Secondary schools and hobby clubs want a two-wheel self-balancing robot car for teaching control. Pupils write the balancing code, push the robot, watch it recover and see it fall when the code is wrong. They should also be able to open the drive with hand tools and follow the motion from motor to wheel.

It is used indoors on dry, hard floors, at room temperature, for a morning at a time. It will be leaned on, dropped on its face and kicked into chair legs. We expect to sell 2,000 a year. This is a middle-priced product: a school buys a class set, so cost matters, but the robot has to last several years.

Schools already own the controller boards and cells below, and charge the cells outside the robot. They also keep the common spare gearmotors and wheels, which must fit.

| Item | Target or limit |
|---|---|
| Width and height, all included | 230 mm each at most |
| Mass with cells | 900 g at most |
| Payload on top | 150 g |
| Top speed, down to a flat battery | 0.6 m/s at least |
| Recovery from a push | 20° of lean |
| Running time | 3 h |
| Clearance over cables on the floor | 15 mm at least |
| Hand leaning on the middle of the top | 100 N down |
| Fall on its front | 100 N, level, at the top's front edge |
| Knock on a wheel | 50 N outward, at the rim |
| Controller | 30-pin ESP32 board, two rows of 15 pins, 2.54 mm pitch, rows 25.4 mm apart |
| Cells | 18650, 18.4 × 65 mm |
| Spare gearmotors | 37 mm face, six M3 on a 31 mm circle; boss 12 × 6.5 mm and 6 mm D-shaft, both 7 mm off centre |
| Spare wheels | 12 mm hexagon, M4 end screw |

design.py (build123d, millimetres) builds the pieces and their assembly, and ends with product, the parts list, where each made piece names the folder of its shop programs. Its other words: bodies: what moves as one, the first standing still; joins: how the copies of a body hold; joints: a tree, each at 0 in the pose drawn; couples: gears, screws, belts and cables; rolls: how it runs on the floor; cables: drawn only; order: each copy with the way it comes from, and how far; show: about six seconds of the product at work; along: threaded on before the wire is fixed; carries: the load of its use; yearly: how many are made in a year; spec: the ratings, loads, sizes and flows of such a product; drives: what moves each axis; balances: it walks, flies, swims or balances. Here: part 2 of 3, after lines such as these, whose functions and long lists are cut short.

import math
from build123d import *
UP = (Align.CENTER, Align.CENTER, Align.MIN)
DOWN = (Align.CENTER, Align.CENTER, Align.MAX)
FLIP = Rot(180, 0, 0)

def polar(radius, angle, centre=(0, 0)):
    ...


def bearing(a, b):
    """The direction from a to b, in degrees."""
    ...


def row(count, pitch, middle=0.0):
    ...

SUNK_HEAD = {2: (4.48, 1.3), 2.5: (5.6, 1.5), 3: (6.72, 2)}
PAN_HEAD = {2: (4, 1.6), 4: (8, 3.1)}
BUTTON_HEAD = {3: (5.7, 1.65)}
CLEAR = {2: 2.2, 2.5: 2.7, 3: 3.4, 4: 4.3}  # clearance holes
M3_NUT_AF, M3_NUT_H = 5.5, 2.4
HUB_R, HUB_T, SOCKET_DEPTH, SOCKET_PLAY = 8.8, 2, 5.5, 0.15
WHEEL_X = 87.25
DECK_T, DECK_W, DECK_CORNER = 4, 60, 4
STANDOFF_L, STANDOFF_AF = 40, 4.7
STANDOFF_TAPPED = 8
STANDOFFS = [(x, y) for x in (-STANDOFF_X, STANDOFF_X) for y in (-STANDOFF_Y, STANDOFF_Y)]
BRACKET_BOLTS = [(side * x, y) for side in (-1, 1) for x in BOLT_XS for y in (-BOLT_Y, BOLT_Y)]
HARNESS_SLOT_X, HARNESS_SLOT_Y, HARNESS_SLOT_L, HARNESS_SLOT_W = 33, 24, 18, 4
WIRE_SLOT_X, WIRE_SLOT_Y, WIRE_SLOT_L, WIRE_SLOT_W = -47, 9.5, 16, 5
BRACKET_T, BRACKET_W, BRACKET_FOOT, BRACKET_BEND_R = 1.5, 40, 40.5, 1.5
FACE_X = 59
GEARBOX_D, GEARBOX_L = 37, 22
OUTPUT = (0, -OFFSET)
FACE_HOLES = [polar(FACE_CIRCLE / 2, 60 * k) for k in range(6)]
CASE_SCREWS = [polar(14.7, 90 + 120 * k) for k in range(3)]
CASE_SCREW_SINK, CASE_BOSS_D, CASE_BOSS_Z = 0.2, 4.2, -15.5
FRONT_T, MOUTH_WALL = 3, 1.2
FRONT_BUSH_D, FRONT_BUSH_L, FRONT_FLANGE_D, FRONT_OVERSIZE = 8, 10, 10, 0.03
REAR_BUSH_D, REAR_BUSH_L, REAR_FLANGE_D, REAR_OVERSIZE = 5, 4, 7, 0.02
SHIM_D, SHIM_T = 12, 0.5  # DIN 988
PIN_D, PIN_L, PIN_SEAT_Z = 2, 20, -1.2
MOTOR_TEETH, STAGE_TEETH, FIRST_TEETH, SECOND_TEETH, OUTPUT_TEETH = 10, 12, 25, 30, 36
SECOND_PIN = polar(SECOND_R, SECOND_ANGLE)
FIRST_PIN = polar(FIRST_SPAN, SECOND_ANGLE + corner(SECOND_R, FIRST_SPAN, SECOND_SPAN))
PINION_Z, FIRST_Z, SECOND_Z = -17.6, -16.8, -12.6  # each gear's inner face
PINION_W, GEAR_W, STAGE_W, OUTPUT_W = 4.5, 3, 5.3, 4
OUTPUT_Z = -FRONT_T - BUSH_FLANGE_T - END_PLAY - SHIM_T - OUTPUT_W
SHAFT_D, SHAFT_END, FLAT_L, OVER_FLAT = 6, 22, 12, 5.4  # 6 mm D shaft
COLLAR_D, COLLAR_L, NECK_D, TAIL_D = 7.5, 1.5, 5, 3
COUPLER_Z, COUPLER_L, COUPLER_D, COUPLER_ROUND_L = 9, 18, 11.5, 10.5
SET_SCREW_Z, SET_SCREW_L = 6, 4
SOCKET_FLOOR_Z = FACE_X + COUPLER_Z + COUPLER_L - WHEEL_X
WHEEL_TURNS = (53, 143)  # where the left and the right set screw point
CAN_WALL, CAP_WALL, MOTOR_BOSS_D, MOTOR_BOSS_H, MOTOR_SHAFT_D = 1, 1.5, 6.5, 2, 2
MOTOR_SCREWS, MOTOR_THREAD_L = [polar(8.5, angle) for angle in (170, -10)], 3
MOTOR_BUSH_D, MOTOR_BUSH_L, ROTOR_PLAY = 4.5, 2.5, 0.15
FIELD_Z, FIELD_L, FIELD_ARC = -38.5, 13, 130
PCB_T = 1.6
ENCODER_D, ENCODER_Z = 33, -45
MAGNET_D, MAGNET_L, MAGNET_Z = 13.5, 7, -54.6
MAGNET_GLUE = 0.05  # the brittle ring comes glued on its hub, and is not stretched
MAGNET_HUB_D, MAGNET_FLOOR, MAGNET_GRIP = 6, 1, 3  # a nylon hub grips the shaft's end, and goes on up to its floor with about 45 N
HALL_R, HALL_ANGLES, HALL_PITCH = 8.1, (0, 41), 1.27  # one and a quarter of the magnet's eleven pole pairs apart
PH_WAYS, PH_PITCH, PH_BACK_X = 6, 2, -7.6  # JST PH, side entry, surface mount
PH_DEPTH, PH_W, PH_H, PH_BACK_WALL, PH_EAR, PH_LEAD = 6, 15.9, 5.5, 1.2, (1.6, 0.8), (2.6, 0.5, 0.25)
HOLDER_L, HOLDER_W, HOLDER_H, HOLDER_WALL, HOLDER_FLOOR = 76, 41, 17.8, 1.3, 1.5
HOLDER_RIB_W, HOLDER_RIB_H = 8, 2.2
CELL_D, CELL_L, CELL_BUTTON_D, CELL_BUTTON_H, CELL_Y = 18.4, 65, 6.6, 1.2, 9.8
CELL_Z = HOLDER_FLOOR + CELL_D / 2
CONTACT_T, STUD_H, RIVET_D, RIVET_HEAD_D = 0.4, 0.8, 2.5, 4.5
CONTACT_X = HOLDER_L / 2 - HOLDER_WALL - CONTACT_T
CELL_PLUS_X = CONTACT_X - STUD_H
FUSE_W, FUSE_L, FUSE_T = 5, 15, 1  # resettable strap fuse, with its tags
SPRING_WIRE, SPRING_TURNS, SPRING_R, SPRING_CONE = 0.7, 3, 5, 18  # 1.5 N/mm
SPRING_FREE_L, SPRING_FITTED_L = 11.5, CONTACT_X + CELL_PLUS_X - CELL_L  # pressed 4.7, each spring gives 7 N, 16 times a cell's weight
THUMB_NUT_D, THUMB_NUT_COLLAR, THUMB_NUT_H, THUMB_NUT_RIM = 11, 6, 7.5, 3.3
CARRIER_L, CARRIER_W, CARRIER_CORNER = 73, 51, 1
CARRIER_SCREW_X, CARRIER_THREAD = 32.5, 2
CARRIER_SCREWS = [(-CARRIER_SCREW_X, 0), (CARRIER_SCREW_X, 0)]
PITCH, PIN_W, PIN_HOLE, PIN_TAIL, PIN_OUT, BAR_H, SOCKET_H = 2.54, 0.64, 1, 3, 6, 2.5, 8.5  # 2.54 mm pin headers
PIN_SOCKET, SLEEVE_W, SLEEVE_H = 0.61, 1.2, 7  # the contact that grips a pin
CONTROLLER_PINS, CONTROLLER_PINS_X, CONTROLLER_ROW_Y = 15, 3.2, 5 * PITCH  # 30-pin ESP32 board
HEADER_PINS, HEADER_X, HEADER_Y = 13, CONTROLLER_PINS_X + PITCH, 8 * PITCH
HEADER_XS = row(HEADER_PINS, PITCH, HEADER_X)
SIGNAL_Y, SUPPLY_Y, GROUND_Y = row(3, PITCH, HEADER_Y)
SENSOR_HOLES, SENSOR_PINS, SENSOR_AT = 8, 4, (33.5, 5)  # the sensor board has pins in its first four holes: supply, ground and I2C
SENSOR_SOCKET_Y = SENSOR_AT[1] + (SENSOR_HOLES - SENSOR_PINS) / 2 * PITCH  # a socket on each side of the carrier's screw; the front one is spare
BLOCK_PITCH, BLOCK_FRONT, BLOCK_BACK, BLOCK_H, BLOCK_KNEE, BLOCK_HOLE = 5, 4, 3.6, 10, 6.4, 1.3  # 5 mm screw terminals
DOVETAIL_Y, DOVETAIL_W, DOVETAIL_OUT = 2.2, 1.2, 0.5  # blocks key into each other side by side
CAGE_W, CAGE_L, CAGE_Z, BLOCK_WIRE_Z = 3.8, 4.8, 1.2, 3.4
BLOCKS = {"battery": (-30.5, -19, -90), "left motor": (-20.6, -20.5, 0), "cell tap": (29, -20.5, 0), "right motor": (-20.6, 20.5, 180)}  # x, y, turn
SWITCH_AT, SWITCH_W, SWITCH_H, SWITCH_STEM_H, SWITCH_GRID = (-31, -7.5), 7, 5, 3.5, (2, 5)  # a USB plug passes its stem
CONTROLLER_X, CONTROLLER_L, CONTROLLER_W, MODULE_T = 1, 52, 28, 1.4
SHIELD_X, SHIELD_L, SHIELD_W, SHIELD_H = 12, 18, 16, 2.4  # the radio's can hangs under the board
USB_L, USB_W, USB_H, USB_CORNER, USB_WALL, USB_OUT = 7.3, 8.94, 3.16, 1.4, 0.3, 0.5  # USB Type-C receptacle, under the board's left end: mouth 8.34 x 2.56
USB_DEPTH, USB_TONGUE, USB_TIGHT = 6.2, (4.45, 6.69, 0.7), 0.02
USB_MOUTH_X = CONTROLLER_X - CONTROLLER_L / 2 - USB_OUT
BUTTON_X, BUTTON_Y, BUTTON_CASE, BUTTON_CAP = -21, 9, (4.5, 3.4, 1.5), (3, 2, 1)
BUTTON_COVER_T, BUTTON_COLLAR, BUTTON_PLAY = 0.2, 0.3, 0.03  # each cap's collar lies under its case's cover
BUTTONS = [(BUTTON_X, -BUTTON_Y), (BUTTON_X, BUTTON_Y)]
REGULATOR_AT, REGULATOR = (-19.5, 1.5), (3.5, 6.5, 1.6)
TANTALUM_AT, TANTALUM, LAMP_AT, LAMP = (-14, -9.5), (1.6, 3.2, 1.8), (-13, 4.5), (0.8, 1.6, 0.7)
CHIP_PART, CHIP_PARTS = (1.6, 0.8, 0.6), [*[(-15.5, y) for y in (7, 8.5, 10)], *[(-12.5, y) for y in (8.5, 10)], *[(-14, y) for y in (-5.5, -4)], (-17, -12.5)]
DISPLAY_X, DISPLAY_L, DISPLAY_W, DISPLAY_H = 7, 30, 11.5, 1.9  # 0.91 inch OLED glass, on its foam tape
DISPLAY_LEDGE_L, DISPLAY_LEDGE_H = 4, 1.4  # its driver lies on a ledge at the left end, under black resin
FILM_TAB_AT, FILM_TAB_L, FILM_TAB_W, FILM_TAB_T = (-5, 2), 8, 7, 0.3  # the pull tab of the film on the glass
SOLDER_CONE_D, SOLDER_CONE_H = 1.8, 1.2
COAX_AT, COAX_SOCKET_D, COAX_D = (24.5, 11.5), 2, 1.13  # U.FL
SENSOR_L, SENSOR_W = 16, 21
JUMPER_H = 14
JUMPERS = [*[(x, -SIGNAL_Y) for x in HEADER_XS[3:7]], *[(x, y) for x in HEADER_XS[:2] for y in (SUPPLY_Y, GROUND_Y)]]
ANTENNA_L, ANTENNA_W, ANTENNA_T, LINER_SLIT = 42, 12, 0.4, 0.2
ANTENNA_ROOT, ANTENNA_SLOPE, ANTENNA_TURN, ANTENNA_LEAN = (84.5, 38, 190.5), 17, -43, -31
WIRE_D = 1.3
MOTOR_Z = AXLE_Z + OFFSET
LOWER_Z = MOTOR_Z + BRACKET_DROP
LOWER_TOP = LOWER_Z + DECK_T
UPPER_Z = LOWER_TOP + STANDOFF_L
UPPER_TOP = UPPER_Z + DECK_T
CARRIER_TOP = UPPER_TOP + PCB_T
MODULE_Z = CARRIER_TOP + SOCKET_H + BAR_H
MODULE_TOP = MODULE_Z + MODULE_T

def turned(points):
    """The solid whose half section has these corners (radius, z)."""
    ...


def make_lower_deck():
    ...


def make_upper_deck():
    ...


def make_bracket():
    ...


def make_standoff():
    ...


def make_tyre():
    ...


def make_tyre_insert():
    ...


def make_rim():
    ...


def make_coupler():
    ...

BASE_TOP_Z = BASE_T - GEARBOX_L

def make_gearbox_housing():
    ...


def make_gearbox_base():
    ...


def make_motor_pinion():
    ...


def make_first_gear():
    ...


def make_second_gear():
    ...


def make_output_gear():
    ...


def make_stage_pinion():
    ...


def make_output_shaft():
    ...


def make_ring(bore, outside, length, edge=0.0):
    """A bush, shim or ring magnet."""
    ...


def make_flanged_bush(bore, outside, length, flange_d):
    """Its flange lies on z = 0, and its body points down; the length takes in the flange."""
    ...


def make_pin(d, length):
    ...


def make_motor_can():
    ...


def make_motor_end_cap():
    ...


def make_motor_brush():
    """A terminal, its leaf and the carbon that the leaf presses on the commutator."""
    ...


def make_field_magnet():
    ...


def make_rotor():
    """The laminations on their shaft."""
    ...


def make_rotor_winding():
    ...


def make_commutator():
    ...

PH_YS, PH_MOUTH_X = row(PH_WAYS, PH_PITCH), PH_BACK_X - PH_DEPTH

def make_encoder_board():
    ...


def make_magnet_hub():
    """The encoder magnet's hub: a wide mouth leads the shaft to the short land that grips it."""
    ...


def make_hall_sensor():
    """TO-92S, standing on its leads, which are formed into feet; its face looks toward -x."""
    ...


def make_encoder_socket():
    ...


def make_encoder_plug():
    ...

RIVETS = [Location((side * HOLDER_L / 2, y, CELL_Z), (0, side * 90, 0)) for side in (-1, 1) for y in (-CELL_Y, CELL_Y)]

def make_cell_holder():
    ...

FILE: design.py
def make_cell_contacts():
    """A stud and a conical spring for each cell; a strap at the right end puts the cells in series. The springs stand at their fitted length, their last turn on the cell."""
    coil = Helix(pitch=SPRING_FITTED_L / SPRING_TURNS, height=SPRING_FITTED_L, radius=SPRING_R, cone_angle=-SPRING_CONE)
    with BuildPart() as spring:
        with BuildSketch(Plane(coil @ 0, z_dir=coil % 0)):
            Circle(SPRING_WIRE / 2)
        sweep(path=coil, is_frenet=True)
    with BuildPart() as contacts:
        with Locations(*RIVETS):
            Cylinder(RIVET_HEAD_D / 2, CONTACT_T, align=UP)
            Cylinder(RIVET_D / 2, HOLDER_WALL, align=DOWN)
            with Locations((0, 0, -HOLDER_WALL)):
                Cylinder(6, CONTACT_T, align=DOWN)
        with Locations((CONTACT_X, 0, CELL_Z)):
            Box(CONTACT_T, 2 * CELL_Y, 4, align=(Align.MIN, Align.CENTER, Align.CENTER))
        with Locations(*[Location((side * CONTACT_X, side * CELL_Y, CELL_Z), (0, -side * 90, 0)) for side in (-1, 1)]):
            Cylinder(CELL_BUTTON_D / 2 - 1, STUD_H, align=UP)
        with Locations(*[Location((side * CONTACT_X, -side * CELL_Y, CELL_Z), (0, -side * 90, 0)) for side in (-1, 1)]):
            add(spring.part)
    return contacts.part


def make_cell_fuse():
    """It lies flat, with one end on a rivet's head; its lead starts at the other end."""
    with BuildPart() as fuse:
        with Locations((0, -RIVET_HEAD_D / 2, CONTACT_T)):
            Box(FUSE_W, FUSE_L, FUSE_T, align=(Align.CENTER, Align.MIN, Align.MIN))
    return fuse.part


def make_cell():
    with BuildPart() as cell:
        Cylinder(CELL_D / 2, CELL_L - CELL_BUTTON_H, align=UP)
        fillet(cell.edges().filter_by(GeomType.CIRCLE), 0.5)
        Cylinder(CELL_BUTTON_D / 2, CELL_L, align=UP)
    return cell.part


def make_thumb_nut():
    with BuildPart() as nut:
        with BuildSketch(Plane.XY.offset(THUMB_NUT_H)):
            Circle(THUMB_NUT_D / 2)
            with PolarLocations(THUMB_NUT_D / 2, 28):
                Rectangle(0.5, 0.5, rotation=45, mode=Mode.SUBTRACT)
        extrude(amount=-THUMB_NUT_RIM)
        collar, neck = THUMB_NUT_COLLAR / 2, THUMB_NUT_H - THUMB_NUT_RIM
        add(turned([(0, 0), (collar, 0), (collar, 2), (collar - 0.4, 2.2), (collar - 0.4, 3), (collar + 0.8, neck), (0, neck)]))
        Cylinder(3 / 2, THUMB_NUT_H, align=UP, mode=Mode.SUBTRACT)  # M3
    return nut.part


# ---------------------------------------------------------------- carrier and what is plugged or soldered to it
CONTROLLER_ROWS = [[(x, y) for x in row(CONTROLLER_PINS, PITCH, CONTROLLER_PINS_X)] for y in (-CONTROLLER_ROW_Y, CONTROLLER_ROW_Y)]
HEADER_ROWS = [[(x, side * y) for x in HEADER_XS] for side in (-1, 1) for y in (SIGNAL_Y, SUPPLY_Y, GROUND_Y)]
SENSOR_ROWS = [[(SENSOR_AT[0], side * y) for y in row(SENSOR_PINS, PITCH, SENSOR_SOCKET_Y)] for side in (1, -1)]
BLOCK_PINS = {name: [polar(way * BLOCK_PITCH / 2, turn, (x, y)) for way in (-1, 1)] for name, (x, y, turn) in BLOCKS.items()}
SWITCH_PINS = [(x, y) for x in row(2, SWITCH_GRID[1], SWITCH_AT[0]) for y in row(3, SWITCH_GRID[0], SWITCH_AT[1])]


def make_carrier_board():
    pins = [place for strip in (*CONTROLLER_ROWS, *HEADER_ROWS, *SENSOR_ROWS, SWITCH_PINS) for place in strip]
    with BuildPart() as board:
        with BuildSketch():
            RectangleRounded(CARRIER_L, CARRIER_W, CARRIER_CORNER)
            for places, d in ((CARRIER_SCREWS, CLEAR[CARRIER_THREAD]), (pins, PIN_HOLE), (sum(BLOCK_PINS.values(), []), BLOCK_HOLE)):
                with Locations(*places):
                    Circle(d / 2, mode=Mode.SUBTRACT)
        extrude(amount=PCB_T)
    return board.part


def make_header_bar(count):
    with BuildPart() as bar:
        with BuildSketch():
            with GridLocations(PITCH, PITCH, count, 1):
                Rectangle(PITCH - 0.5, PITCH - 0.04)
                Rectangle(PITCH, PITCH - 0.8)
                Rectangle(PIN_SOCKET, PIN_SOCKET, mode=Mode.SUBTRACT)
        extrude(amount=BAR_H)
    return bar.part


def make_pins(columns, rows, row_pitch, below, above):
    with BuildPart() as pins:
        with BuildSketch(Plane.XY.offset(-below)):
            with GridLocations(PITCH, row_pitch, columns, rows):
                Rectangle(PIN_W, PIN_W)
        extrude(amount=below + above)
    return pins.part


def make_module_pins(columns, rows, row_pitch):
    """The pins of a plug-in board, each with its cone of solder on top."""
    with BuildPart() as pins:
        add(make_pins(columns, rows, row_pitch, BAR_H + PIN_OUT, MODULE_T + SOLDER_CONE_H / 4))
        with Locations((0, 0, MODULE_T)), GridLocations(PITCH, row_pitch, columns, rows):
            Cone(SOLDER_CONE_D / 2, PIN_W / 2, SOLDER_CONE_H, align=UP)
    return pins.part


def make_pin_socket(count):
    with BuildPart() as socket:
        Box(count * PITCH, PITCH - 0.04, SOCKET_H, align=UP)
        with GridLocations(PITCH, PITCH, count, 1):
            Box(SLEEVE_W - 0.03, SLEEVE_W - 0.03, SLEEVE_H, align=UP, mode=Mode.SUBTRACT)
            Box(PIN_HOLE, PIN_HOLE, SOCKET_H, align=UP, mode=Mode.SUBTRACT)
    return socket.part


def make_socket_contact():
    with BuildPart() as contact:
        Box(SLEEVE_W, SLEEVE_W, SLEEVE_H, align=UP)
        Box(PIN_W, PIN_W, PIN_TAIL, align=DOWN)
        with Locations((0, 0, SOCKET_H)):
            Box(PIN_SOCKET, PIN_SOCKET, PIN_OUT + 0.5, align=DOWN, mode=Mode.SUBTRACT)
    return contact.part


def make_jumper_plug():
    with BuildPart() as plug:
        Box(PITCH - 0.06, PITCH - 0.06, JUMPER_H, align=UP)
        Box(PIN_SOCKET, PIN_SOCKET, PIN_OUT + 0.5, align=UP, mode=Mode.SUBTRACT)
        with Locations((0, 0, JUMPER_H)):
            Box(1.7, 1.7, 3, align=DOWN, mode=Mode.SUBTRACT)
        with Locations((0, -PITCH / 2, JUMPER_H / 2)):  # the latch's window
            Box(1.4, 0.8, 3, mode=Mode.SUBTRACT)
    return plug.part


def make_terminal_block():
    with BuildPart() as block:
        with BuildSketch(Plane.YZ):
            Polygon((-BLOCK_FRONT, 0), (BLOCK_BACK, 0), (BLOCK_BACK, BLOCK_KNEE), (BLOCK_BACK - 0.6, BLOCK_H), (1.4 - BLOCK_FRONT, BLOCK_H), (-BLOCK_FRONT, BLOCK_KNEE), align=None)
        extrude(amount=BLOCK_PITCH, both=True)
        for x, mode in ((BLOCK_PITCH, Mode.ADD), (-BLOCK_PITCH, Mode.SUBTRACT)):
            with Locations((x, DOVETAIL_Y, 0)):
                Box(DOVETAIL_OUT, DOVETAIL_W, BLOCK_H - 1, align=(Align.MIN, Align.CENTER, Align.MIN), mode=mode)
        with GridLocations(BLOCK_PITCH, 1, 2, 1):
            with Locations((0, -BLOCK_FRONT, CAGE_Z)):
                Box(CAGE_W, BLOCK_FRONT + CAGE_L / 2, BLOCK_KNEE - CAGE_Z - 0.6, align=(Align.CENTER, Align.MIN, Align.MIN), mode=Mode.SUBTRACT)
            with Locations((0, 0, BLOCK_H)):
                Cylinder(CAGE_W / 2, BLOCK_H - CAGE_Z, align=DOWN, mode=Mode.SUBTRACT)
            Cylinder(0.5, CAGE_Z, align=UP, mode=Mode.SUBTRACT)
            with Locations((0, -BLOCK_FRONT, 0)):  # the slit through which the pin went in
                Box(0.8, BLOCK_FRONT, CAGE_Z, align=(Align.CENTER, Align.MIN, Align.MIN), mode=Mode.SUBTRACT)
    return block.part


def make_terminal_clamp():
    with BuildPart() as clamp:
        with Locations((0, 0, CAGE_Z)):
            Box(CAGE_W, CAGE_L, BLOCK_KNEE - CAGE_Z - 0.6, align=UP)
            Cylinder(0.5, CAGE_Z + PIN_TAIL + 0.5, align=DOWN)
            Cylinder(CAGE_W / 2 - 0.2, BLOCK_H - CAGE_Z - 1.2, align=UP)  # the screw
        with Locations((0, 0, BLOCK_WIRE_Z)):
            Box(CAGE_W - 1.2, CAGE_L, 2.8, mode=Mode.SUBTRACT)
        with Locations((0, 0, BLOCK_H - 1.2)):
            Box(CAGE_W, 0.6, 1.4, mode=Mode.SUBTRACT)
    return clamp.part


def make_power_switch():
    with BuildPart() as switch:
        Box(SWITCH_W, SWITCH_W, SWITCH_H, align=UP)
        Box(3.6, 3.6, SWITCH_H + SWITCH_STEM_H / 2, align=UP)
        Box(2, 3, SWITCH_H + SWITCH_STEM_H, align=UP)
        with GridLocations(SWITCH_GRID[1], SWITCH_GRID[0], 2, 3):
            Box(PIN_W, PIN_W, PIN_TAIL, align=DOWN)
    return switch.part


def make_controller():
    """The ESP32 board: regulator, chip parts and the display's driver on top, the antenna socket underneath."""
    with BuildPart() as board:
        with BuildSketch():
            with Locations((CONTROLLER_X, 0)):
                RectangleRounded(CONTROLLER_L, CONTROLLER_W, 1.5)
            with Locations(*CONTROLLER_ROWS[0], *CONTROLLER_ROWS[1]):
                Rectangle(PIN_W, PIN_W, mode=Mode.SUBTRACT)
        extrude(amount=MODULE_T)
        with Locations((*REGULATOR_AT, MODULE_T)):
            Box(*REGULATOR, align=UP)
        with Locations(*[(x, y, MODULE_T) for x, y in CHIP_PARTS]):
            Box(*CHIP_PART, align=UP)
        with Locations((DISPLAY_X - (DISPLAY_L - DISPLAY_LEDGE_L) / 2, 0, MODULE_T)):
            Box(DISPLAY_LEDGE_L, DISPLAY_W, DISPLAY_LEDGE_H, align=UP)
        with Locations(COAX_AT):
            Cylinder(COAX_SOCKET_D / 2, 1.2, align=DOWN)
    return board.part


def make_button_cap(play=0.0):
    """It stands on the top of its case, and reaches down through the cover."""
    length, width, height = BUTTON_CAP
    with BuildPart() as cap:
        with BuildSketch(Plane.XY.offset(-BUTTON_COVER_T)):
            SlotOverall(length + 2 * play, width + 2 * play)
        extrude(amount=BUTTON_COVER_T + height)
        fillet(cap.edges().group_by(Axis.Z)[-1], 0.2)
        with BuildSketch(Plane.XY.offset(-BUTTON_COVER_T)):
            SlotOverall(length + 2 * (BUTTON_COLLAR + play), width + 2 * (BUTTON_COLLAR + play))
        extrude(amount=-BUTTON_COLLAR)
    return cap.part


def make_controller_metalwork():
    """The cases of the two buttons on top, and the shield can underneath."""
    with BuildPart() as metal:
        with Locations((SHIELD_X, 0, 0)):
            Box(SHIELD_L, SHIELD_W, SHIELD_H, align=DOWN)
        with Locations(*[(x, y, MODULE_T + BUTTON_CASE[2]) for x, y in BUTTONS]):
            Box(*BUTTON_CASE, align=DOWN)
            add(make_button_cap(BUTTON_PLAY), mode=Mode.SUBTRACT)
    return metal.part


def usb_section(inset):
    """The receptacle's outline across x, inset from the outside of its shell."""
    with BuildSketch(Plane.YZ) as section:
        RectangleRounded(USB_W - 2 * inset, USB_H - 2 * inset, USB_CORNER - inset)
    return section.sketch


def make_usb_socket():
    """The shell; its mouth is at x = 0 and looks toward -x."""
    with BuildPart() as shell:
        extrude(usb_section(0), amount=USB_L)
        extrude(usb_section(USB_WALL), amount=USB_L, mode=Mode.SUBTRACT)
    return shell.part


def make_usb_tongue():
    """The insulator that shuts the shell's back and carries the contacts."""
    with BuildPart() as tongue:
        extrude(Pos(USB_DEPTH, 0, 0) * usb_section(USB_WALL - USB_TIGHT), amount=USB_L - USB_DEPTH)
        with Locations((USB_DEPTH, 0, 0)):
            Box(*USB_TONGUE, align=(Align.MAX, Align.CENTER, Align.CENTER))
    return tongue.part


def make_display():
    with BuildPart() as glass:
        Box(DISPLAY_L - DISPLAY_LEDGE_L, DISPLAY_W, DISPLAY_H, align=UP)
    return glass.part


def make_film_tab():
    with BuildPart() as tab:
        with BuildSketch():
            RectangleRounded(FILM_TAB_L, FILM_TAB_W, 1)
        extrude(amount=FILM_TAB_T)
    return tab.part


def make_chip_part(size):
    """A surface-mounted capacitor or lamp."""
    with BuildPart() as part:
        Box(*size, align=UP)
        chamfer(part.edges().group_by(Axis.Z)[-1], 0.15)
    return part.part


def make_inertial_sensor():
    """The MPU-6050 board; its pins lie along x, and it stands out toward -y."""
    with BuildPart() as board:
        with BuildSketch():
            with Locations((0, PITCH / 2 - SENSOR_L / 2)):
                RectangleRounded(SENSOR_W, SENSOR_L, 0.5)
            with GridLocations(PITCH, 1, SENSOR_HOLES, 1):
                Rectangle(PIN_W, PIN_W, mode=Mode.SUBTRACT)
            with Locations((-7.7, -12), (7.7, -12)):
                Circle(1.5, mode=Mode.SUBTRACT)
        extrude(amount=MODULE_T)
        for x, y, length, width, height in ((0, -7, 4, 4, 1), (7, -5.5, 2.9, 1.6, 1.1), (-2, -12.3, 3.2, 1.6, 1.6)):
            with Locations((x, y, MODULE_T)):
                Box(length, width, height, align=UP)
        with Locations((0, -3.4, MODULE_T)), GridLocations(PITCH, 1, SENSOR_HOLES - 2, 1):  # chip resistors and capacitors
            Box(0.8, 1.6, 0.6, align=UP)
        with Locations((-5.5, -7.5, MODULE_T)), GridLocations(PITCH, PITCH, 2, 2):
            Box(1.6, 0.8, 0.6, align=UP)
    return board.part


ANTENNA = Pos(ANTENNA_ROOT) * Rot(0, 0, ANTENNA_TURN) * Rot(0, ANTENNA_SLOPE, 0) * Rot(ANTENNA_LEAN, 0, 0)


def make_antenna():
    with BuildPart() as strip:
        Box(ANTENNA_L, ANTENNA_T, ANTENNA_W, align=(Align.CENTER, Align.MAX, Align.MIN))
        with Locations((0, -ANTENNA_T, 0)):  # the liner is slit, to be peeled off
            Box(LINER_SLIT, LINER_SLIT, ANTENNA_W, align=UP, mode=Mode.SUBTRACT)
    return strip.part


def make_antenna_lead():
    """From its U.FL plug under the ESP32 board to the back of the strip."""
    start, level = Vector(*COAX_AT, MODULE_Z - 1.7), Vector(1, 0.9, 0)
    foot, end = ((ANTENNA * Pos(0, COAX_D / 2, z)).position for z in (0, ANTENNA_W / 3))
    with BuildPart() as lead:
        with BuildLine() as way:
            rise = TangentArc(start, (31.5, 16.5, MODULE_Z + 2.5), tangent=level)
            Spline(rise @ 1, (54, 22.5, 162), foot, tangents=(rise % 1, end - foot), tangent_scalars=(0.5, 0.5))
            Line(foot, end)
        with BuildSketch(Plane(start, z_dir=level)):
            Circle(COAX_D / 2)
        sweep(path=way.line)
        with Locations((*COAX_AT, MODULE_Z)):
            Cylinder(COAX_SOCKET_D / 2 + 0.4, 2.4, align=DOWN)
            Cylinder(COAX_SOCKET_D / 2, 1.2, align=DOWN, mode=Mode.SUBTRACT)
    return lead.part


# ---------------------------------------------------------------- standard screws and nuts
def hexagon_key(across, depth):
    with BuildPart() as key:
        with BuildSketch():
            RegularPolygon(across / 2, 6, major_radius=False)
        extrude(amount=-depth)
    return key.part


def make_sunk_screw(d, length):
    head_d, key = SUNK_HEAD[d]
    with BuildPart() as screw:
        add(turned([(0, 0), (head_d / 2, 0), (d / 2, (d - head_d) / 2), (d / 2, 0.1 * d - length), (0.4 * d, -length), (0, -length)]))
        add(hexagon_key(key, 0.4 * d), mode=Mode.SUBTRACT)
    return screw.part


def make_pan_screw(d, length):
    head_d, head_h = PAN_HEAD[d]
    with BuildPart() as screw:
        Cylinder(head_d / 2, head_h, align=UP)
        fillet(screw.edges().group_by(Axis.Z)[-1], 0.55 * head_h)
        Cylinder(d / 2, length, align=DOWN)
        chamfer(screw.edges().group_by(Axis.Z)[0], 0.12 * d)
        with Locations((0, 0, head_h)), PolarLocations(0, 2, angular_range=180):
            Box(0.55 * head_d, 0.2 * d, 0.6 * head_h, align=DOWN, mode=Mode.SUBTRACT)
    return screw.part


def make_button_screw(d, length):
    head_d, head_h = BUTTON_HEAD[d]
    with BuildPart() as screw:
        with BuildSketch(Plane.XZ):
            with BuildLine():
                Polyline((0.2 * head_d, head_h), (0, head_h), (0, -length), (0.38 * d, -length), (d / 2, 0.12 * d - length), (d / 2, 0), (head_d / 2, 0), (head_d / 2, 0.25))
                RadiusArc((head_d / 2, 0.25), (0.2 * head_d, head_h), -d)
            make_face()
        revolve(axis=Axis.Z)
        with Locations((0, 0, head_h)):
            add(hexagon_key(SUNK_HEAD[d][1], 0.4 * d), mode=Mode.SUBTRACT)
    return screw.part


def make_set_screw():
    with BuildPart() as screw:
        Cylinder(4 / 2, SET_SCREW_L, align=DOWN)
        chamfer(screw.edges().group_by(Axis.Z)[0], 0.48)
        add(hexagon_key(2, 1.5), mode=Mode.SUBTRACT)
    return screw.part


def make_nut():
    with BuildPart() as nut:
        with BuildSketch():
            RegularPolygon(M3_NUT_AF / 2, 6, major_radius=False)
        extrude(amount=M3_NUT_H)
        r = M3_NUT_AF / 2
        add(turned([(1.5, 0), (r - 0.05, 0), (r + 0.55, 0.35), (r + 0.55, M3_NUT_H - 0.35), (r - 0.05, M3_NUT_H), (1.5, M3_NUT_H)]), mode=Mode.INTERSECT)
    return nut.part


# ---------------------------------------------------------------- places
def meshing(centre, turn, teeth, other, other_teeth):
    """How far the gear at other is turned to mesh with the one at centre."""
    line = bearing(centre, other)
    return line + 180 + 180 / other_teeth - (turn - line) * teeth / other_teeth


SECOND_TURN = meshing(OUTPUT, 0, OUTPUT_TEETH, SECOND_PIN, STAGE_TEETH)
FIRST_TURN = meshing(SECOND_PIN, SECOND_TURN, SECOND_TEETH, FIRST_PIN, STAGE_TEETH)
PINION_TURN = meshing(FIRST_PIN, FIRST_TURN, FIRST_TEETH, (0, 0), MOTOR_TEETH)
FIRST_STAGE, SECOND_STAGE = Location((*FIRST_PIN, FIRST_Z), (0, 0, FIRST_TURN)), Location((*SECOND_PIN, SECOND_Z), (0, 0, SECOND_TURN))
RIGHT_DRIVE = Plane((FACE_X, 0, MOTOR_Z), x_dir=(0, 1, 0), z_dir=(1, 0, 0)).location
DRIVES = [Rot(0, 0, 180) * RIGHT_DRIVE, RIGHT_DRIVE]  # left, right
SHAFTS = [drive * Pos(OUTPUT) * Rot(0, 0, turn) for drive, turn in zip(DRIVES, WHEEL_TURNS)]
WHEELS = [shaft * Pos(0, 0, WHEEL_X - FACE_X) for shaft in SHAFTS]
ENCODERS = [drive * Pos(0, 0, ENCODER_Z) * Rot(0, 180, 0) for drive in DRIVES]
BLOCK_PLACES = {name: Location((x, y, CARRIER_TOP), (0, 0, turn)) for name, (x, y, turn) in BLOCKS.items()}
SENSOR = Location((*SENSOR_AT, 0), (0, 0, 90))
SENSOR_SOCKETS = [Location((SENSOR_AT[0], side * SENSOR_SOCKET_Y, 0), (0, 0, 90)) for side in (1, -1)]

if __name__ == "__main__":
    deck_screw, face_screw, nut, standoff = make_sunk_screw(3, 10), make_button_screw(3, 5), make_nut(), make_standoff()
    bracket, housing, base, shaft, coupler = make_bracket(), make_gearbox_housing(), make_gearbox_base(), make_output_shaft(), make_coupler()
    pinion, stage_pinion, first_gear, second_gear, output_gear = make_motor_pinion(), make_stage_pinion(), make_first_gear(), make_second_gear(), make_output_gear()
    rim, tyre, insert, encoder_board = make_rim(), make_tyre(), make_tyre_insert(), make_encoder_board()
    header_bar, jumper, block, clamp = make_header_bar(HEADER_PINS), make_jumper_plug(), make_terminal_block(), make_terminal_clamp()
    contact = make_socket_contact()
    assembly = Compound(children=[
        Pos(0, 0, LOWER_Z) * make_lower_deck(),  # Lower deck-1
        Pos(0, 0, UPPER_Z) * make_upper_deck(),  # Upper deck-1
        *[Pos(x, y, LOWER_TOP) * standoff for x, y in STANDOFFS],  # Standoff
        *[Pos(x, y, LOWER_TOP) * deck_screw for x, y in BRACKET_BOLTS],  # Deck screw
        *[Pos(x, y, LOWER_Z) * FLIP * deck_screw for x, y in STANDOFFS],  # Deck screw
        *[Pos(x, y, UPPER_TOP) * deck_screw for x, y in STANDOFFS],  # Deck screw
        *[Pos(x, y, LOWER_Z - BRACKET_T - M3_NUT_H) * nut for x, y in BRACKET_BOLTS],  # Bracket nut
        *[drive * bracket for drive in DRIVES],  # Bracket
        *[drive * Pos(x, y, BRACKET_T) * face_screw for drive in DRIVES for x, y in FACE_HOLES],  # Face screw
        *[drive * housing for drive in DRIVES],  # Gearbox housing
        *[drive * base for drive in DRIVES],  # Gearbox base
        *[drive * Pos(x, y, -CASE_SCREW_SINK) * make_sunk_screw(2, 20) for drive in DRIVES for x, y in CASE_SCREWS],  # Case screw

        *[drive * Pos(x, y, BASE_TOP_Z) * make_sunk_screw(2.5, 6) for drive in DRIVES for x, y in MOTOR_SCREWS],  # Motor screw
        *[drive * Pos(x, y, -GEARBOX_L) * make_pin(PIN_D, PIN_L) for drive in DRIVES for x, y in (FIRST_PIN, SECOND_PIN)],  # Gear pin
        *[drive * Pos(*OUTPUT, -FRONT_T) * FLIP * make_flanged_bush(SHAFT_D, FRONT_BUSH_D + FRONT_OVERSIZE, FRONT_BUSH_L, FRONT_FLANGE_D) for drive in DRIVES],  # Front bush
        *[drive * Pos(*OUTPUT, BASE_TOP_Z) * make_flanged_bush(TAIL_D, REAR_BUSH_D + REAR_OVERSIZE, REAR_BUSH_L, REAR_FLANGE_D) for drive in DRIVES],  # Rear bush
        *[drive * Pos(0, 0, PINION_Z) * Rot(0, 0, PINION_TURN) * pinion for drive in DRIVES],  # Motor pinion
        *[drive * stage * stage_pinion for drive in DRIVES for stage in (FIRST_STAGE, SECOND_STAGE)],  # Stage pinion
        *[drive * FIRST_STAGE * Pos(0, 0, GEAR_W) * FLIP * first_gear for drive in DRIVES],  # First gear
        *[drive * SECOND_STAGE * Pos(0, 0, GEAR_W) * FLIP * second_gear for drive in DRIVES],  # Second gear
        *[drive * Pos(*OUTPUT, OUTPUT_Z) * output_gear for drive in DRIVES],  # Output gear
        *[place * shaft for place in SHAFTS],  # Output shaft
        *[place * Pos(0, 0, OUTPUT_Z + OUTPUT_W) * make_ring(SHAFT_D, SHIM_D, SHIM_T) for place in SHAFTS],  # Shim
        *[drive * make_motor_can() for drive in DRIVES],  # Motor can
        *[drive * make_motor_end_cap() for drive in DRIVES],  # Motor end cap
        *[drive * Rot(0, 0, turn - FIELD_ARC / 2) * make_field_magnet() for drive in DRIVES for turn in (0, 180)],  # Field magnet
        *[drive * Rot(0, 0, turn) * make_motor_brush() for drive in DRIVES for turn in (0, 180)],  # Motor brush
        *[drive * Pos(0, 0, z) * make_ring(MOTOR_SHAFT_D + 0.03, MOTOR_BUSH_D, MOTOR_BUSH_L) for drive in DRIVES for z in (MOTOR_BOSS_H - GEARBOX_L - MOTOR_BUSH_L, ENCODER_Z)],  # Motor bush
        *[drive * make_rotor() for drive in DRIVES],  # Rotor
        *[drive * make_rotor_winding() for drive in DRIVES],  # Rotor winding
        *[drive * make_commutator() for drive in DRIVES],  # Commutator
        *[drive * Pos(0, 0, MAGNET_Z) * make_ring(MAGNET_HUB_D + MAGNET_GLUE, MAGNET_D, MAGNET_L, 0.3) for drive in DRIVES],  # Encoder magnet
        *[drive * Pos(0, 0, MAGNET_Z) * make_magnet_hub() for drive in DRIVES],  # Magnet hub
        *[place * encoder_board for place in ENCODERS],  # Encoder board
        *[place * Rot(0, 0, angle) * Pos(HALL_R, 0, PCB_T) * make_hall_sensor() for place in ENCODERS for angle in HALL_ANGLES],  # Hall sensor
        *[place * Pos(0, 0, PCB_T) * make_encoder_socket() for place in ENCODERS],  # Encoder socket
        *[place * Pos(0, 0, PCB_T) * make_encoder_plug() for place in ENCODERS],  # Encoder plug
        *[place * Pos(0, 0, COUPLER_Z) * coupler for place in SHAFTS],  # Coupler
        *[place * Pos(OVER_FLAT - SHAFT_D / 2 + SET_SCREW_L, 0, COUPLER_Z + SET_SCREW_Z) * Rot(0, 90, 0) * make_set_screw() for place in SHAFTS],  # Set screw
        *[place * rim for place in WHEELS],  # Rim
        *[place * tyre for place in WHEELS],  # Tyre
        *[place * insert for place in WHEELS],  # Tyre insert
        *[place * Pos(0, 0, SOCKET_FLOOR_Z + HUB_T) * make_pan_screw(4, 6) for place in WHEELS],  # Wheel screw
        Pos(0, 0, LOWER_TOP) * make_cell_holder(),  # Cell holder-1
        Pos(0, 0, LOWER_TOP) * make_cell_contacts(),  # Cell contacts-1
        *[Pos(0, 0, LOWER_TOP) * place * make_cell_fuse() for place in (RIVETS[0], RIVETS[2])],  # Cell fuse
        *[Pos(side * (CELL_PLUS_X - CELL_L), side * CELL_Y, LOWER_TOP + CELL_Z) * Rot(0, side * 90, 0) * make_cell() for side in (-1, 1)],  # Cell
        Pos(0, 0, LOWER_TOP + HOLDER_RIB_H) * make_sunk_screw(3, 12),  # Holder bolt-1
        Pos(0, 0, LOWER_Z) * FLIP * make_thumb_nut(),  # Thumb nut-1
        Pos(0, 0, UPPER_TOP) * make_carrier_board(),  # Carrier board-1
        Pos(*CARRIER_SCREWS[0], CARRIER_TOP) * make_pan_screw(CARRIER_THREAD, 6),  # Short carrier screw-1
        Pos(*CARRIER_SCREWS[1], CARRIER_TOP) * make_pan_screw(CARRIER_THREAD, 8),  # Long carrier screw-1
        *[place * block for place in BLOCK_PLACES.values()],  # Terminal block
        *[place * Pos(x, 0, 0) * clamp for place in BLOCK_PLACES.values() for x in row(2, BLOCK_PITCH)],  # Terminal clamp
        Pos(*SWITCH_AT, CARRIER_TOP) * make_power_switch(),  # Power switch-1
        *[Pos(HEADER_X, side * SIGNAL_Y, CARRIER_TOP) * header_bar for side in (-1, 1)],  # Signal header bar
        *[Pos(HEADER_X, side * SUPPLY_Y, CARRIER_TOP) * header_bar for side in (-1, 1)],  # Supply header bar
        *[Pos(HEADER_X, side * GROUND_Y, CARRIER_TOP) * header_bar for side in (-1, 1)],  # Ground header bar
        *[Pos(HEADER_X, side * HEADER_Y, CARRIER_TOP) * make_pins(HEADER_PINS, 3, PITCH, PIN_TAIL, BAR_H + PIN_OUT) for side in (-1, 1)],  # Header pins
        *[Pos(x, y, CARRIER_TOP + BAR_H) * jumper for x, y in JUMPERS],  # Jumper plug
        *[Pos(CONTROLLER_PINS_X, side * CONTROLLER_ROW_Y, CARRIER_TOP) * make_pin_socket(CONTROLLER_PINS) for side in (-1, 1)],  # Controller socket
        *[Pos(x, y, CARRIER_TOP) * contact for strip in CONTROLLER_ROWS for x, y in strip],  # Controller socket contact
        Pos(0, 0, MODULE_Z) * make_controller(),  # Controller-1
        Pos(0, 0, MODULE_Z) * make_controller_metalwork(),  # Controller metalwork-1
        Pos(USB_MOUTH_X, 0, MODULE_Z - USB_H / 2) * make_usb_socket(),  # Controller USB socket-1
        Pos(USB_MOUTH_X, 0, MODULE_Z - USB_H / 2) * make_usb_tongue(),  # Controller USB tongue-1
        *[Pos(x, y, MODULE_TOP + BUTTON_CASE[2]) * make_button_cap() for x, y in BUTTONS],  # Controller button
        Pos(*TANTALUM_AT, MODULE_TOP) * make_chip_part(TANTALUM),  # Controller capacitor-1
        Pos(*LAMP_AT, MODULE_TOP) * make_chip_part(LAMP),  # Controller lamp-1
        Pos(DISPLAY_X + DISPLAY_LEDGE_L / 2, 0, MODULE_TOP) * make_display(),  # Controller display-1
        Pos(*FILM_TAB_AT, MODULE_TOP + DISPLAY_H) * make_film_tab(),  # Controller film tab-1
        *[Pos(CONTROLLER_PINS_X, side * CONTROLLER_ROW_Y, MODULE_Z - BAR_H) * make_header_bar(CONTROLLER_PINS) for side in (-1, 1)],  # Controller pin bar
        Pos(CONTROLLER_PINS_X, 0, MODULE_Z) * make_module_pins(CONTROLLER_PINS, 2, 2 * CONTROLLER_ROW_Y),  # Controller pins-1
        *[Pos(0, 0, CARRIER_TOP) * place * make_pin_socket(SENSOR_PINS) for place in SENSOR_SOCKETS],  # Sensor socket
        *[Pos(x, y, CARRIER_TOP) * contact for strip in SENSOR_ROWS for x, y in strip],  # Sensor socket contact
        Pos(0, 0, MODULE_Z) * SENSOR * make_inertial_sensor(),  # Inertial sensor-1
        Pos(0, 0, MODULE_Z - BAR_H) * SENSOR_SOCKETS[0] * make_header_bar(SENSOR_PINS),  # Sensor pin bar-1
        Pos(0, 0, MODULE_Z) * SENSOR_SOCKETS[0] * make_module_pins(SENSOR_PINS, 1, PITCH),  # Sensor pins-1
        ANTENNA * make_antenna(),  # Antenna-1
        make_antenna_lead(),  # Antenna lead-1
    ])


# ---------------------------------------------------------------- the product
SIDES = {1: "left", 2: "right"}
OUTWARD = {1: [-1, 0, 0], 2: [1, 0, 0]}
ABOVE, BELOW = [0, 0, 1], [0, 0, -1]


def point(place, x=0.0, y=0.0, z=0.0):
    return [round(v, 3) for v in (place * Pos(x, y, z)).position]


def copies(piece, count, side=1):
    """The copies of a piece that belong to one side, which has count of them."""
    return [f"{piece}-{(side - 1) * count + k + 1}" for k in range(count)]


def of(side, *pieces):
    return [f"{piece}-{side}" for piece in pieces]


def tapped(d, pitch, places, z0, z1):
    return [{"male": False, "d": d, "pitch": pitch, "from": [x, y, z0], "to": [x, y, z1]} for x, y in places]


def made(folder, material, finish, **more):
    return {"folder": folder, "material": material, "finish": finish, **more}


def unit(name, material, finish, grams, **more):
    return {"bought": name, "material": material, "finish": finish, "grams": grams, **more}


MOTOR = "brushed DC motor 520, 6 V, 5000 rpm, 1.4 A at stall, 2 mm shaft at both ends"
MAGNET = "encoder magnet 13.5 x 7, 22 poles, bonded ferrite glued on a nylon hub, push fit on a 2 mm shaft"
HOLDER = f"battery holder 2 x 18650, 76 x 41 x 19, leads, 7.4 V, with divider, springs of {SPRING_FREE_L} free length and two 3 A resettable fuses"
BLOCK = "screw terminal KF301-2P, 5.0 mm pitch, 300 V, 10 A"
HEADER = "pin header 3x13, 2.54 mm pitch, straight, colour-coded rows, 3 A"
LONG_STRIP, SHORT_STRIP = "female header strip 1x15, 2.54 mm, 3 A", "female header strip 1x4, 2.54 mm, 3 A"
CONTROLLER = "ESP32 development board, 30 pins, 5 V, 0.91 inch OLED on IO21 and IO22, USB-C, U.FL antenna socket"
INERTIAL = "GY-521 inertial sensor board, MPU-6050, 3.3 V, 4 pins fitted"
AERIAL = "2.4 GHz flexible antenna 42 x 12, 1.13 coaxial lead with U.FL plug"

pieces = {
    "Lower deck": made("lower_deck", "acetal (POM)", "white plastic"),
    "Upper deck": made("upper_deck", "acetal (POM)", "white plastic"),
    "Bracket": made("bracket", "structural steel S355", "black paint"),
    "Gearbox housing": made("gearbox_housing", "zinc", "nickel"),
    "Gearbox base": made("gearbox_base", "zinc", "zinc"),
    "Motor pinion": made("motor_pinion", "brass C360", "brass"),
    "Stage pinion": made("stage_pinion", "case-hardening steel 16MnCr5", "steel"),
    "First gear": made("first_gear", "steel C45", "steel"),
    "Second gear": made("second_gear", "steel C45", "steel"),
    "Output gear": made("output_gear", "steel C45", "steel"),
    "Output shaft": made("output_shaft", "stainless steel 303", "stainless steel"),
    "Coupler": made("coupler", "brass C360", "brass"),
    "Rim": made("rim", "ABS", "#1590e0 paint"),  # vacuum-metallised under a blue lacquer
    "Tyre": made("tyre", "rubber NR", "black rubber"),
    "Tyre insert": made("tyre_insert", "foam", "dark grey foam"),
    "Encoder board": made("encoder_board", "FR4", "black"),
    "Carrier board": made("carrier_board", "FR4", "#14285a plastic"),
    "Standoff": unit("hexagon standoff M3 x 40, female-female, 4.7 across flats, brass", "brass", "brass", 5.6,
                     threads=tapped(3, 0.5, [(0, 0)], 0, STANDOFF_TAPPED) + tapped(3, 0.5, [(0, 0)], STANDOFF_L, STANDOFF_L - STANDOFF_TAPPED)),
    "Deck screw": {"bought": "ISO10642 M3x10", "finish": "blackened steel"},
    "Holder bolt": {"bought": "ISO10642 M3x12", "finish": "blackened steel"},
    "Bracket nut": {"bought": "ISO4032 M3", "finish": "steel"},
    "Face screw": {"bought": "ISO7380 M3x5", "finish": "zinc steel"},
    "Case screw": {"bought": "ISO10642 M2x20"},
    "Motor screw": {"bought": "ISO10642 M2.5x6"},
    "Wheel screw": {"bought": "ISO7045 M4x6"},  # with a nylon locking patch, DIN 267-28
    "Set screw": {"bought": "ISO4026 M4x4", "finish": "blackened steel"},
    "Short carrier screw": {"bought": "ISO7045 M2x6", "finish": "blackened steel"},
    "Long carrier screw": {"bought": "ISO7045 M2x8", "finish": "blackened steel"},
    "Thumb nut": unit("knurled thumb nut M3, high, 11 x 7.5, zinc-plated steel", "steel", "zinc steel", 2.9, threads=tapped(3, 0.5, [(0, 0)], 0, THUMB_NUT_H)),
    "Gear pin": unit("hardened dowel pin 2 m6 x 20, steel, ISO 8734", "hardened steel", "steel", 0.5),
    "Front bush": unit("flanged sintered bush 6 x 8 x 10, flange 10 x 1", "sintered bronze, oil-soaked", "bronze", 1.7),
    "Rear bush": unit("flanged sintered bush 3 x 5 x 4, flange 7 x 1", "sintered bronze, oil-soaked", "bronze", 0.45),
    "Shim": unit("shim ring 6 x 12 x 0.5, steel, DIN 988", "steel", "steel", 0.33),
    "Motor can": unit(MOTOR, "steel", "zinc steel", 21, threads=tapped(2.5, 0.45, MOTOR_SCREWS, -GEARBOX_L, -GEARBOX_L - MOTOR_THREAD_L)),
    "Motor end cap": unit(MOTOR, "PA6-GF30", "black plastic", 2.3),
    "Field magnet": unit(MOTOR, "ferrite", "dark grey", 7),
    "Motor brush": unit(MOTOR, "phosphor bronze, carbon", "tin", 0.25),
    "Motor bush": unit(MOTOR, "sintered bronze", "bronze", 0.2),
    "Rotor": unit(MOTOR, "electrical steel", "steel", 14.5),
    "Rotor winding": unit(MOTOR, "copper", "copper", 6),
    "Commutator": unit(MOTOR, "copper", "copper", 0.4),
    "Encoder magnet": unit(MAGNET, "plastic-bonded ferrite", "black plastic", 2.8),
    "Magnet hub": unit(MAGNET, "PA6", "black plastic", 0.2),
    "Hall sensor": unit("Hall latch DRV5013, TO-92S with formed leads, 3.3 V", "epoxy, tinned leads", "black plastic", 0.1),
    "Encoder socket": unit("JST PH socket S6B-PH-SM4-TB, surface mount, 6 ways, 2 mm pitch, 2 A", "PA6T, tinned brass pins", "#f0ead8 plastic", 0.6),
    "Encoder plug": unit("JST PH plug PHR-6 with crimped contacts, 2 A", "PA66", "white plastic", 0.4),
    "Cell holder": unit(HOLDER, "PP", "black plastic", 10),
    "Cell contacts": unit(HOLDER, "spring steel, nickel plated", "nickel", 3, flexible=True),
    "Cell fuse": unit(HOLDER, "carbon-filled PE, nickel tags", "yellow plastic", 0.4),
    "Cell": {"bought": "CELL 18650", "finish": "#1556b8 plastic", "grams": 46},
    "Terminal block": unit(BLOCK, "PA66", "#2560d0 plastic", 0.6),
    "Terminal clamp": unit(BLOCK, "brass, tinned", "tin", 0.6),
    "Power switch": unit("latching push switch 7 x 7, 2 poles, 30 V 0.1 A", "PA66, tinned brass pins", "#e4e4e0 plastic", 0.5),
    "Signal header bar": unit(HEADER, "PBT-GF30", "yellow plastic", 0.25),
    "Supply header bar": unit(HEADER, "PBT-GF30", "red plastic", 0.25),
    "Ground header bar": unit(HEADER, "PBT-GF30", "black plastic", 0.25),
    "Header pins": unit(HEADER, "brass, tinned", "tin", 1.55),
    "Jumper plug": unit("crimp socket 1x1, 2.54 mm, 3 A", "PBT, tinned bronze contact", "black plastic", 0.15),
    "Controller socket": unit(LONG_STRIP, "PBT-GF30", "black plastic", 0.7),
    "Controller socket contact": unit(LONG_STRIP, "phosphor bronze, tinned", "tin", 0.04),
    "Sensor socket": unit(SHORT_STRIP, "PBT-GF30", "black plastic", 0.2),
    "Sensor socket contact": unit(SHORT_STRIP, "phosphor bronze, tinned", "tin", 0.04),
    "Controller": unit(CONTROLLER, "FR4", "#3a3c40 plastic", 4.5),
    "Controller metalwork": unit(CONTROLLER, "nickel silver", "nickel", 1.5),
    "Controller USB socket": unit(CONTROLLER, "stainless steel, nickel plated", "nickel", 0.4),
    "Controller USB tongue": unit(CONTROLLER, "LCP, gold-plated contacts", "black plastic", 0.1),
    "Controller button": unit(CONTROLLER, "PA66", "#f0ead0 plastic", 0.01),
    "Controller capacitor": unit(CONTROLLER, "tantalum, epoxy, tinned ends", "#d8a04c plastic", 0.03),
    "Controller lamp": unit(CONTROLLER, "epoxy, tinned ends", "#ff5a48 plastic", 0.002),
    "Controller display": unit(CONTROLLER, "glass, on foam tape", "#86868a plastic", 1),
    "Controller film tab": unit(CONTROLLER, "PET", "#7c80c4 plastic", 0.02),
    "Controller pin bar": unit(CONTROLLER, "PBT-GF30", "yellow plastic", 0.3),
    "Controller pins": unit(CONTROLLER, "brass, tinned", "tin", 1.2),
    "Inertial sensor": unit(INERTIAL, "FR4", "#4a72a8 plastic", 1.2),
    "Sensor pin bar": unit(INERTIAL, "PBT-GF30", "black plastic", 0.08),
    "Sensor pins": unit(INERTIAL, "brass, tinned", "tin", 0.18),
    "Antenna": unit(AERIAL, "polyimide, copper, paper liner", "#ecd2a0 plastic", 0.3),
    "Antenna lead": unit(AERIAL, "copper, FEP", "black plastic", 0.4),
}

SOCKETS = [("Sensor socket-1", copies("Sensor socket contact", SENSOR_PINS), "Sensor pins-1"), ("Sensor socket-2", copies("Sensor socket contact", SENSOR_PINS, 2), None),
           *[(f"Controller socket-{n}", copies("Controller socket contact", CONTROLLER_PINS, n), "Controller pins-1") for n in SIDES]]
bodies, joints, couples, drives = {"chassis": []}, [], [], []
joins = [
    *[[clamp, "Carrier board-1", "solder"] for clamp in copies("Terminal clamp", 2 * len(BLOCKS))],
    *[[part, "Carrier board-1", "solder"] for part in ("Power switch-1", *copies("Header pins", 2))],
    *[[contact, "Carrier board-1", "solder"] for _, contacts, _ in SOCKETS for contact in contacts],
    *[[part, contact, "press"] for socket, contacts, pins in SOCKETS for contact in contacts for part in (socket, pins) if part],
    *[[part, "Controller-1", "solder"] for part in of(1, "Controller pins", "Controller metalwork", "Controller USB socket", "Controller capacitor", "Controller lamp")],
    ["Controller USB tongue-1", "Controller USB socket-1", "press"],
    ["Controller display-1", "Controller-1", "glue"],  # by its foam tape
    ["Controller film tab-1", "Controller display-1", "glue"],  # self-adhesive
    ["Sensor pins-1", "Inertial sensor-1", "solder"],
    ["Antenna lead-1", "Controller-1", "press"],  # the U.FL plug snaps over a bead on its socket
    *[[bar, f"Header pins-{side}", "press"] for side in SIDES for bar in of(side, "Signal header bar", "Supply header bar", "Ground header bar")],
    *[[bar, "Controller pins-1", "press"] for bar in copies("Controller pin bar", 2)],
    ["Sensor pin bar-1", "Sensor pins-1", "press"],
    *[[plug, f"Header pins-{side}", "press"] for side in SIDES for plug in copies("Jumper plug", 4, side)],
    *[[cell, "Cell holder-1", "snap"] for cell in copies("Cell", 2)],
    *[[fuse, "Cell contacts-1", "solder"] for fuse in copies("Cell fuse", 2)],
]
for n, side in SIDES.items():
    drive = DRIVES[n - 1]
    first_pinion, second_pinion = copies("Stage pinion", 2, n)
    for body, centre, parts in (("wheel", OUTPUT, of(n, "Output shaft", "Output gear", "Shim", "Coupler", "Set screw", "Rim", "Tyre", "Tyre insert", "Wheel screw")),
                                ("second gear", SECOND_PIN, [second_pinion, f"Second gear-{n}"]), ("first gear", FIRST_PIN, [first_pinion, f"First gear-{n}"]),
                                ("rotor", (0, 0), of(n, "Rotor", "Rotor winding", "Commutator", "Motor pinion", "Encoder magnet", "Magnet hub"))):
        bodies[f"{side} {body}"] = parts
        joints.append({"name": f"{side} {body}", "type": "hinge", "on": "chassis", "moves": f"{side} {body}", "at": point(drive, *centre), "axis": [1, 0, 0]})
    couples += [
        {"follows": f"{side} second gear", "drive": f"{side} wheel", "ratio": -OUTPUT_TEETH / STAGE_TEETH, "between": [second_pinion, f"Output gear-{n}"]},
        {"follows": f"{side} first gear", "drive": f"{side} second gear", "ratio": -SECOND_TEETH / STAGE_TEETH, "between": [first_pinion, f"Second gear-{n}"]},
        {"follows": f"{side} rotor", "drive": f"{side} first gear", "ratio": -FIRST_TEETH / MOTOR_TEETH, "between": of(n, "Motor pinion", "First gear")},
    ]
    # At 6 V the motor gives 0.014 N m at stall and 0.0055 steadily; three spur stages pass 78% of it
    drives.append({"joint": f"{side} wheel", "by": of(n, "Motor can", "Rotor"), "rated": 0.08, "peak": 0.2, "speed": 265 * 6, "brake": False})
    joins += [
        *[[*of(n, a, b), "press"] for a, b in (("Front bush", "Gearbox housing"), ("Rear bush", "Gearbox base"), ("Output gear", "Output shaft"), ("Motor pinion", "Rotor"),
                                               ("Magnet hub", "Rotor"), ("Encoder plug", "Encoder socket"))],
        [*of(n, "Tyre", "Rim"), "press"],  # the beads are stretched over the lips and grip their seats
        [*of(n, "Encoder magnet", "Magnet hub"), "glue"],
        [f"First gear-{n}", first_pinion, "press"],
        [f"Second gear-{n}", second_pinion, "press"],
        *[[pin, f"Gearbox base-{n}", "press"] for pin in copies("Gear pin", 2, n)],
        *[[part, f"Encoder board-{n}", "solder"] for part in (f"Encoder socket-{n}", *copies("Hall sensor", 2, n), *copies("Motor brush", 2, n))],
    ]


def put(names, way=None, travel=30):
    return {"put": names, "from": way, "travel": travel} if way else {"put": names}


def drive_steps(n):
    """One gearmotor, built up from its motor, then screwed to its bracket."""
    out, back = OUTWARD[n], OUTWARD[3 - n]
    motor = [*of(n, "Motor can", "Motor end cap", "Rotor", "Rotor winding", "Commutator"), *copies("Field magnet", 2, n), *copies("Motor brush", 2, n), *copies("Motor bush", 2, n)]
    return [
        put(motor),
        # The base lies on a flat anvil, and the pins are pressed down to it; the motor's face then backs them
        {"group": f"base {n}", "steps": [put(of(n, "Gearbox base")), put(copies("Gear pin", 2, n), out), put(of(n, "Rear bush"), out)]},
        put([f"@base {n}"], out),
        put(copies("Motor screw", 2, n), out),
        # Pinion and magnet go on while the gearbox is open: a post backs the shaft's other end, and the motor's bushes bear nothing
        put(of(n, "Motor pinion"), out),
        {"group": f"encoder {n}", "steps": [put(of(n, "Encoder board")), put([*of(n, "Encoder socket"), *copies("Hall sensor", 2, n)], back, 10)]},
        put([f"@encoder {n}"], back, 15),
        put(of(n, "Encoder magnet", "Magnet hub"), back, 15),
        *[step for pinion, gear in zip(copies("Stage pinion", 2, n), of(n, "First gear", "Second gear"))
          for step in ({"group": gear.lower(), "steps": [put([pinion]), put([gear], back, 10)]}, put([f"@{gear.lower()}"], out))],
        {"group": f"shaft {n}", "steps": [put(of(n, "Output shaft")), put(of(n, "Output gear"), out, 40)]},
        put([f"@shaft {n}"], out),
        put(of(n, "Shim"), out),
        {"group": f"housing {n}", "steps": [put(of(n, "Gearbox housing")), put(of(n, "Front bush"), back)]},
        put([f"@housing {n}"], out, 50),
        put(copies("Case screw", 3, n), out),
        put(of(n, "Bracket"), out, 65),
        put(copies("Face screw", 6, n), out),
    ]


def wheel_steps(n):
    out = OUTWARD[n]
    radial = [b - a for a, b in zip(point(SHAFTS[n - 1]), point(SHAFTS[n - 1], 1))]
    return [
        put(of(n, "Coupler"), out),
        put(of(n, "Set screw"), radial, 8),
        {"group": f"tyre {n}", "steps": [put(of(n, "Tyre")), put(of(n, "Tyre insert"), out)]},
        {"group": f"wheel {n}", "steps": [put(of(n, "Rim")), put([f"@tyre {n}"], out)]},
        put([f"@wheel {n}"], out),
        put(of(n, "Wheel screw"), out),
    ]


# The wheel screws go in dry, because threadlocker cracks ABS: their nylon patch locks them, and 0.3 N m puts 10 MPa on the rim's floor
deck_screws = copies("Deck screw", 16)
order = [
    put(["Lower deck-1"]),
    put(copies("Standoff", 4), ABOVE),
    put(deck_screws[8:12], BELOW, 15),
    *[step for n in SIDES for step in ({"group": f"drive {n}", "steps": drive_steps(n)}, put([f"@drive {n}"], BELOW, 50))],
    {"put": copies("Bracket nut", 8)[0::2], "from": [0, -1, 0], "travel": 20},
    {"put": copies("Bracket nut", 8)[1::2], "from": [0, 1, 0], "travel": 20},
    put(deck_screws[:8], ABOVE, 15),
    put(["Encoder plug-1"], [0, -1, 0], 15),
    put(["Encoder plug-2"], [0, 1, 0], 15),
    put(["Cell holder-1", "Cell contacts-1", *copies("Cell fuse", 2)], ABOVE, 45),
    put(["Holder bolt-1"], ABOVE),
    {"put": ["Thumb nut-1"], "path": [[0, 0, -6], [0, -40, 0]]},
    {"group": "carrier", "steps": [
        put(["Carrier board-1"]),
        *[put([f"Terminal block-{k}", *copies("Terminal clamp", 2, k)], ABOVE, 15) for k in range(1, len(BLOCKS) + 1)],
        *[put(of(n, "Header pins", "Signal header bar", "Supply header bar", "Ground header bar"), ABOVE, 15) for n in SIDES],
        *[put([socket, *contacts], ABOVE, 15) for socket, contacts, _ in SOCKETS],
        put(["Power switch-1"], ABOVE, 15)]},
    put(["Upper deck-1"], ABOVE),
    put(deck_screws[12:], ABOVE, 15),
    put(["@carrier"], ABOVE),
    put(["Short carrier screw-1", "Long carrier screw-1"], ABOVE),
    put(["Inertial sensor-1", "Sensor pin bar-1", "Sensor pins-1"], ABOVE, 15),
    {"group": "controller", "steps": [put([*of(1, "Controller", "Controller metalwork", "Controller USB socket", "Controller USB tongue", "Controller capacitor", "Controller lamp",
                                               "Controller display", "Controller film tab", "Controller pins"), *copies("Controller button", 2), *copies("Controller pin bar", 2)]),
                                      {"put": ["Antenna lead-1", "Antenna-1"], "path": [[0, 0, -1.5], [30, 0, 0]]}]},
    put(["@controller"], ABOVE),
    *[put([plug], ABOVE, 15) for plug in copies("Jumper plug", len(JUMPERS))],
    *[step for n in SIDES for step in wheel_steps(n)],
    *[{"put": [cell], "path": [[0, 0, 17], [0, way * 40, 0]]} for cell, way in zip(copies("Cell", 2), (-1, 1))],  # last, between the decks
]

TEAL, NAVY = "#158a78", "#1c2c78"


def wire(colour, *stations):
    """A lead through stations; each is a point, or a point and its direction."""
    points = [Vector(s[0] if len(s) == 2 else s) for s in stations]
    ways = [Vector(s[1]) if len(s) == 2 else (points[k + 1] - points[k]).normalized() + (points[k] - points[k - 1]).normalized() for k, s in enumerate(stations)]
    return {"d": WIRE_D, "finish": f"{colour} pvc", "through": [["chassis", [round(v, 2) for v in p], [round(v, 3) for v in way.normalized()]] for p, way in zip(points, ways)]}


def through_wire_slot(y, x=0.0):
    return [((WIRE_SLOT_X + x, y, z), ABOVE) for z in (UPPER_Z, UPPER_TOP)]


def harness(n, k):
    """Way k of side n's plug, counted from below, and its run through both decks: the left one in front, the right one behind."""
    y = -1 if n == 1 else 1
    plug = point(ENCODERS[n - 1], PH_MOUTH_X, PH_YS[k], PCB_T + PH_H / 2)
    slot_x = row(PH_WAYS, 1.7, -HARNESS_SLOT_X - 1.5)[k]
    low = [(-17.5 + 0.3 * k, -24, 43.5 + 2.1 * k)] if n == 1 else [(2, 24.5, 39 + 2 * k), (-17 + 0.4 * k, 25.5, 48 + 2 * k)]
    return [(plug, (0, y, 0)), *low, ((slot_x, y * HARNESS_SLOT_Y, LOWER_Z + DECK_T / 2), (-0.55, 0, 1)),
            (-43.5 + 0.3 * k, y * (18.5 + 1.2 * k), 92), *through_wire_slot(y * (WIRE_SLOT_Y - 3 + 1.6 * k), (-1) ** k)]


def into_block(name, pole):
    x, y, turn = BLOCKS[name]
    return (*BLOCK_PINS[name][pole], CARRIER_TOP + BLOCK_WIRE_Z), (*polar(1, turn + 90), 0)


def into_jumper(k):
    return [((*JUMPERS[k], CARRIER_TOP + BAR_H + JUMPER_H + z), BELOW) for z in (1, -3)]


def from_holder(y):
    return (-HOLDER_L / 2 - CONTACT_T, y, LOWER_TOP + CELL_Z), (-1, 0, 0)


def from_fuse(side):
    """The free end of the fuse at the holder's left (-1) or right (1) end."""
    return (side * (HOLDER_L / 2 + CONTACT_T + FUSE_T), FUSE_L - RIVET_HEAD_D / 2 - 2 - CELL_Y, LOWER_TOP + CELL_Z), (side, 0, 0)
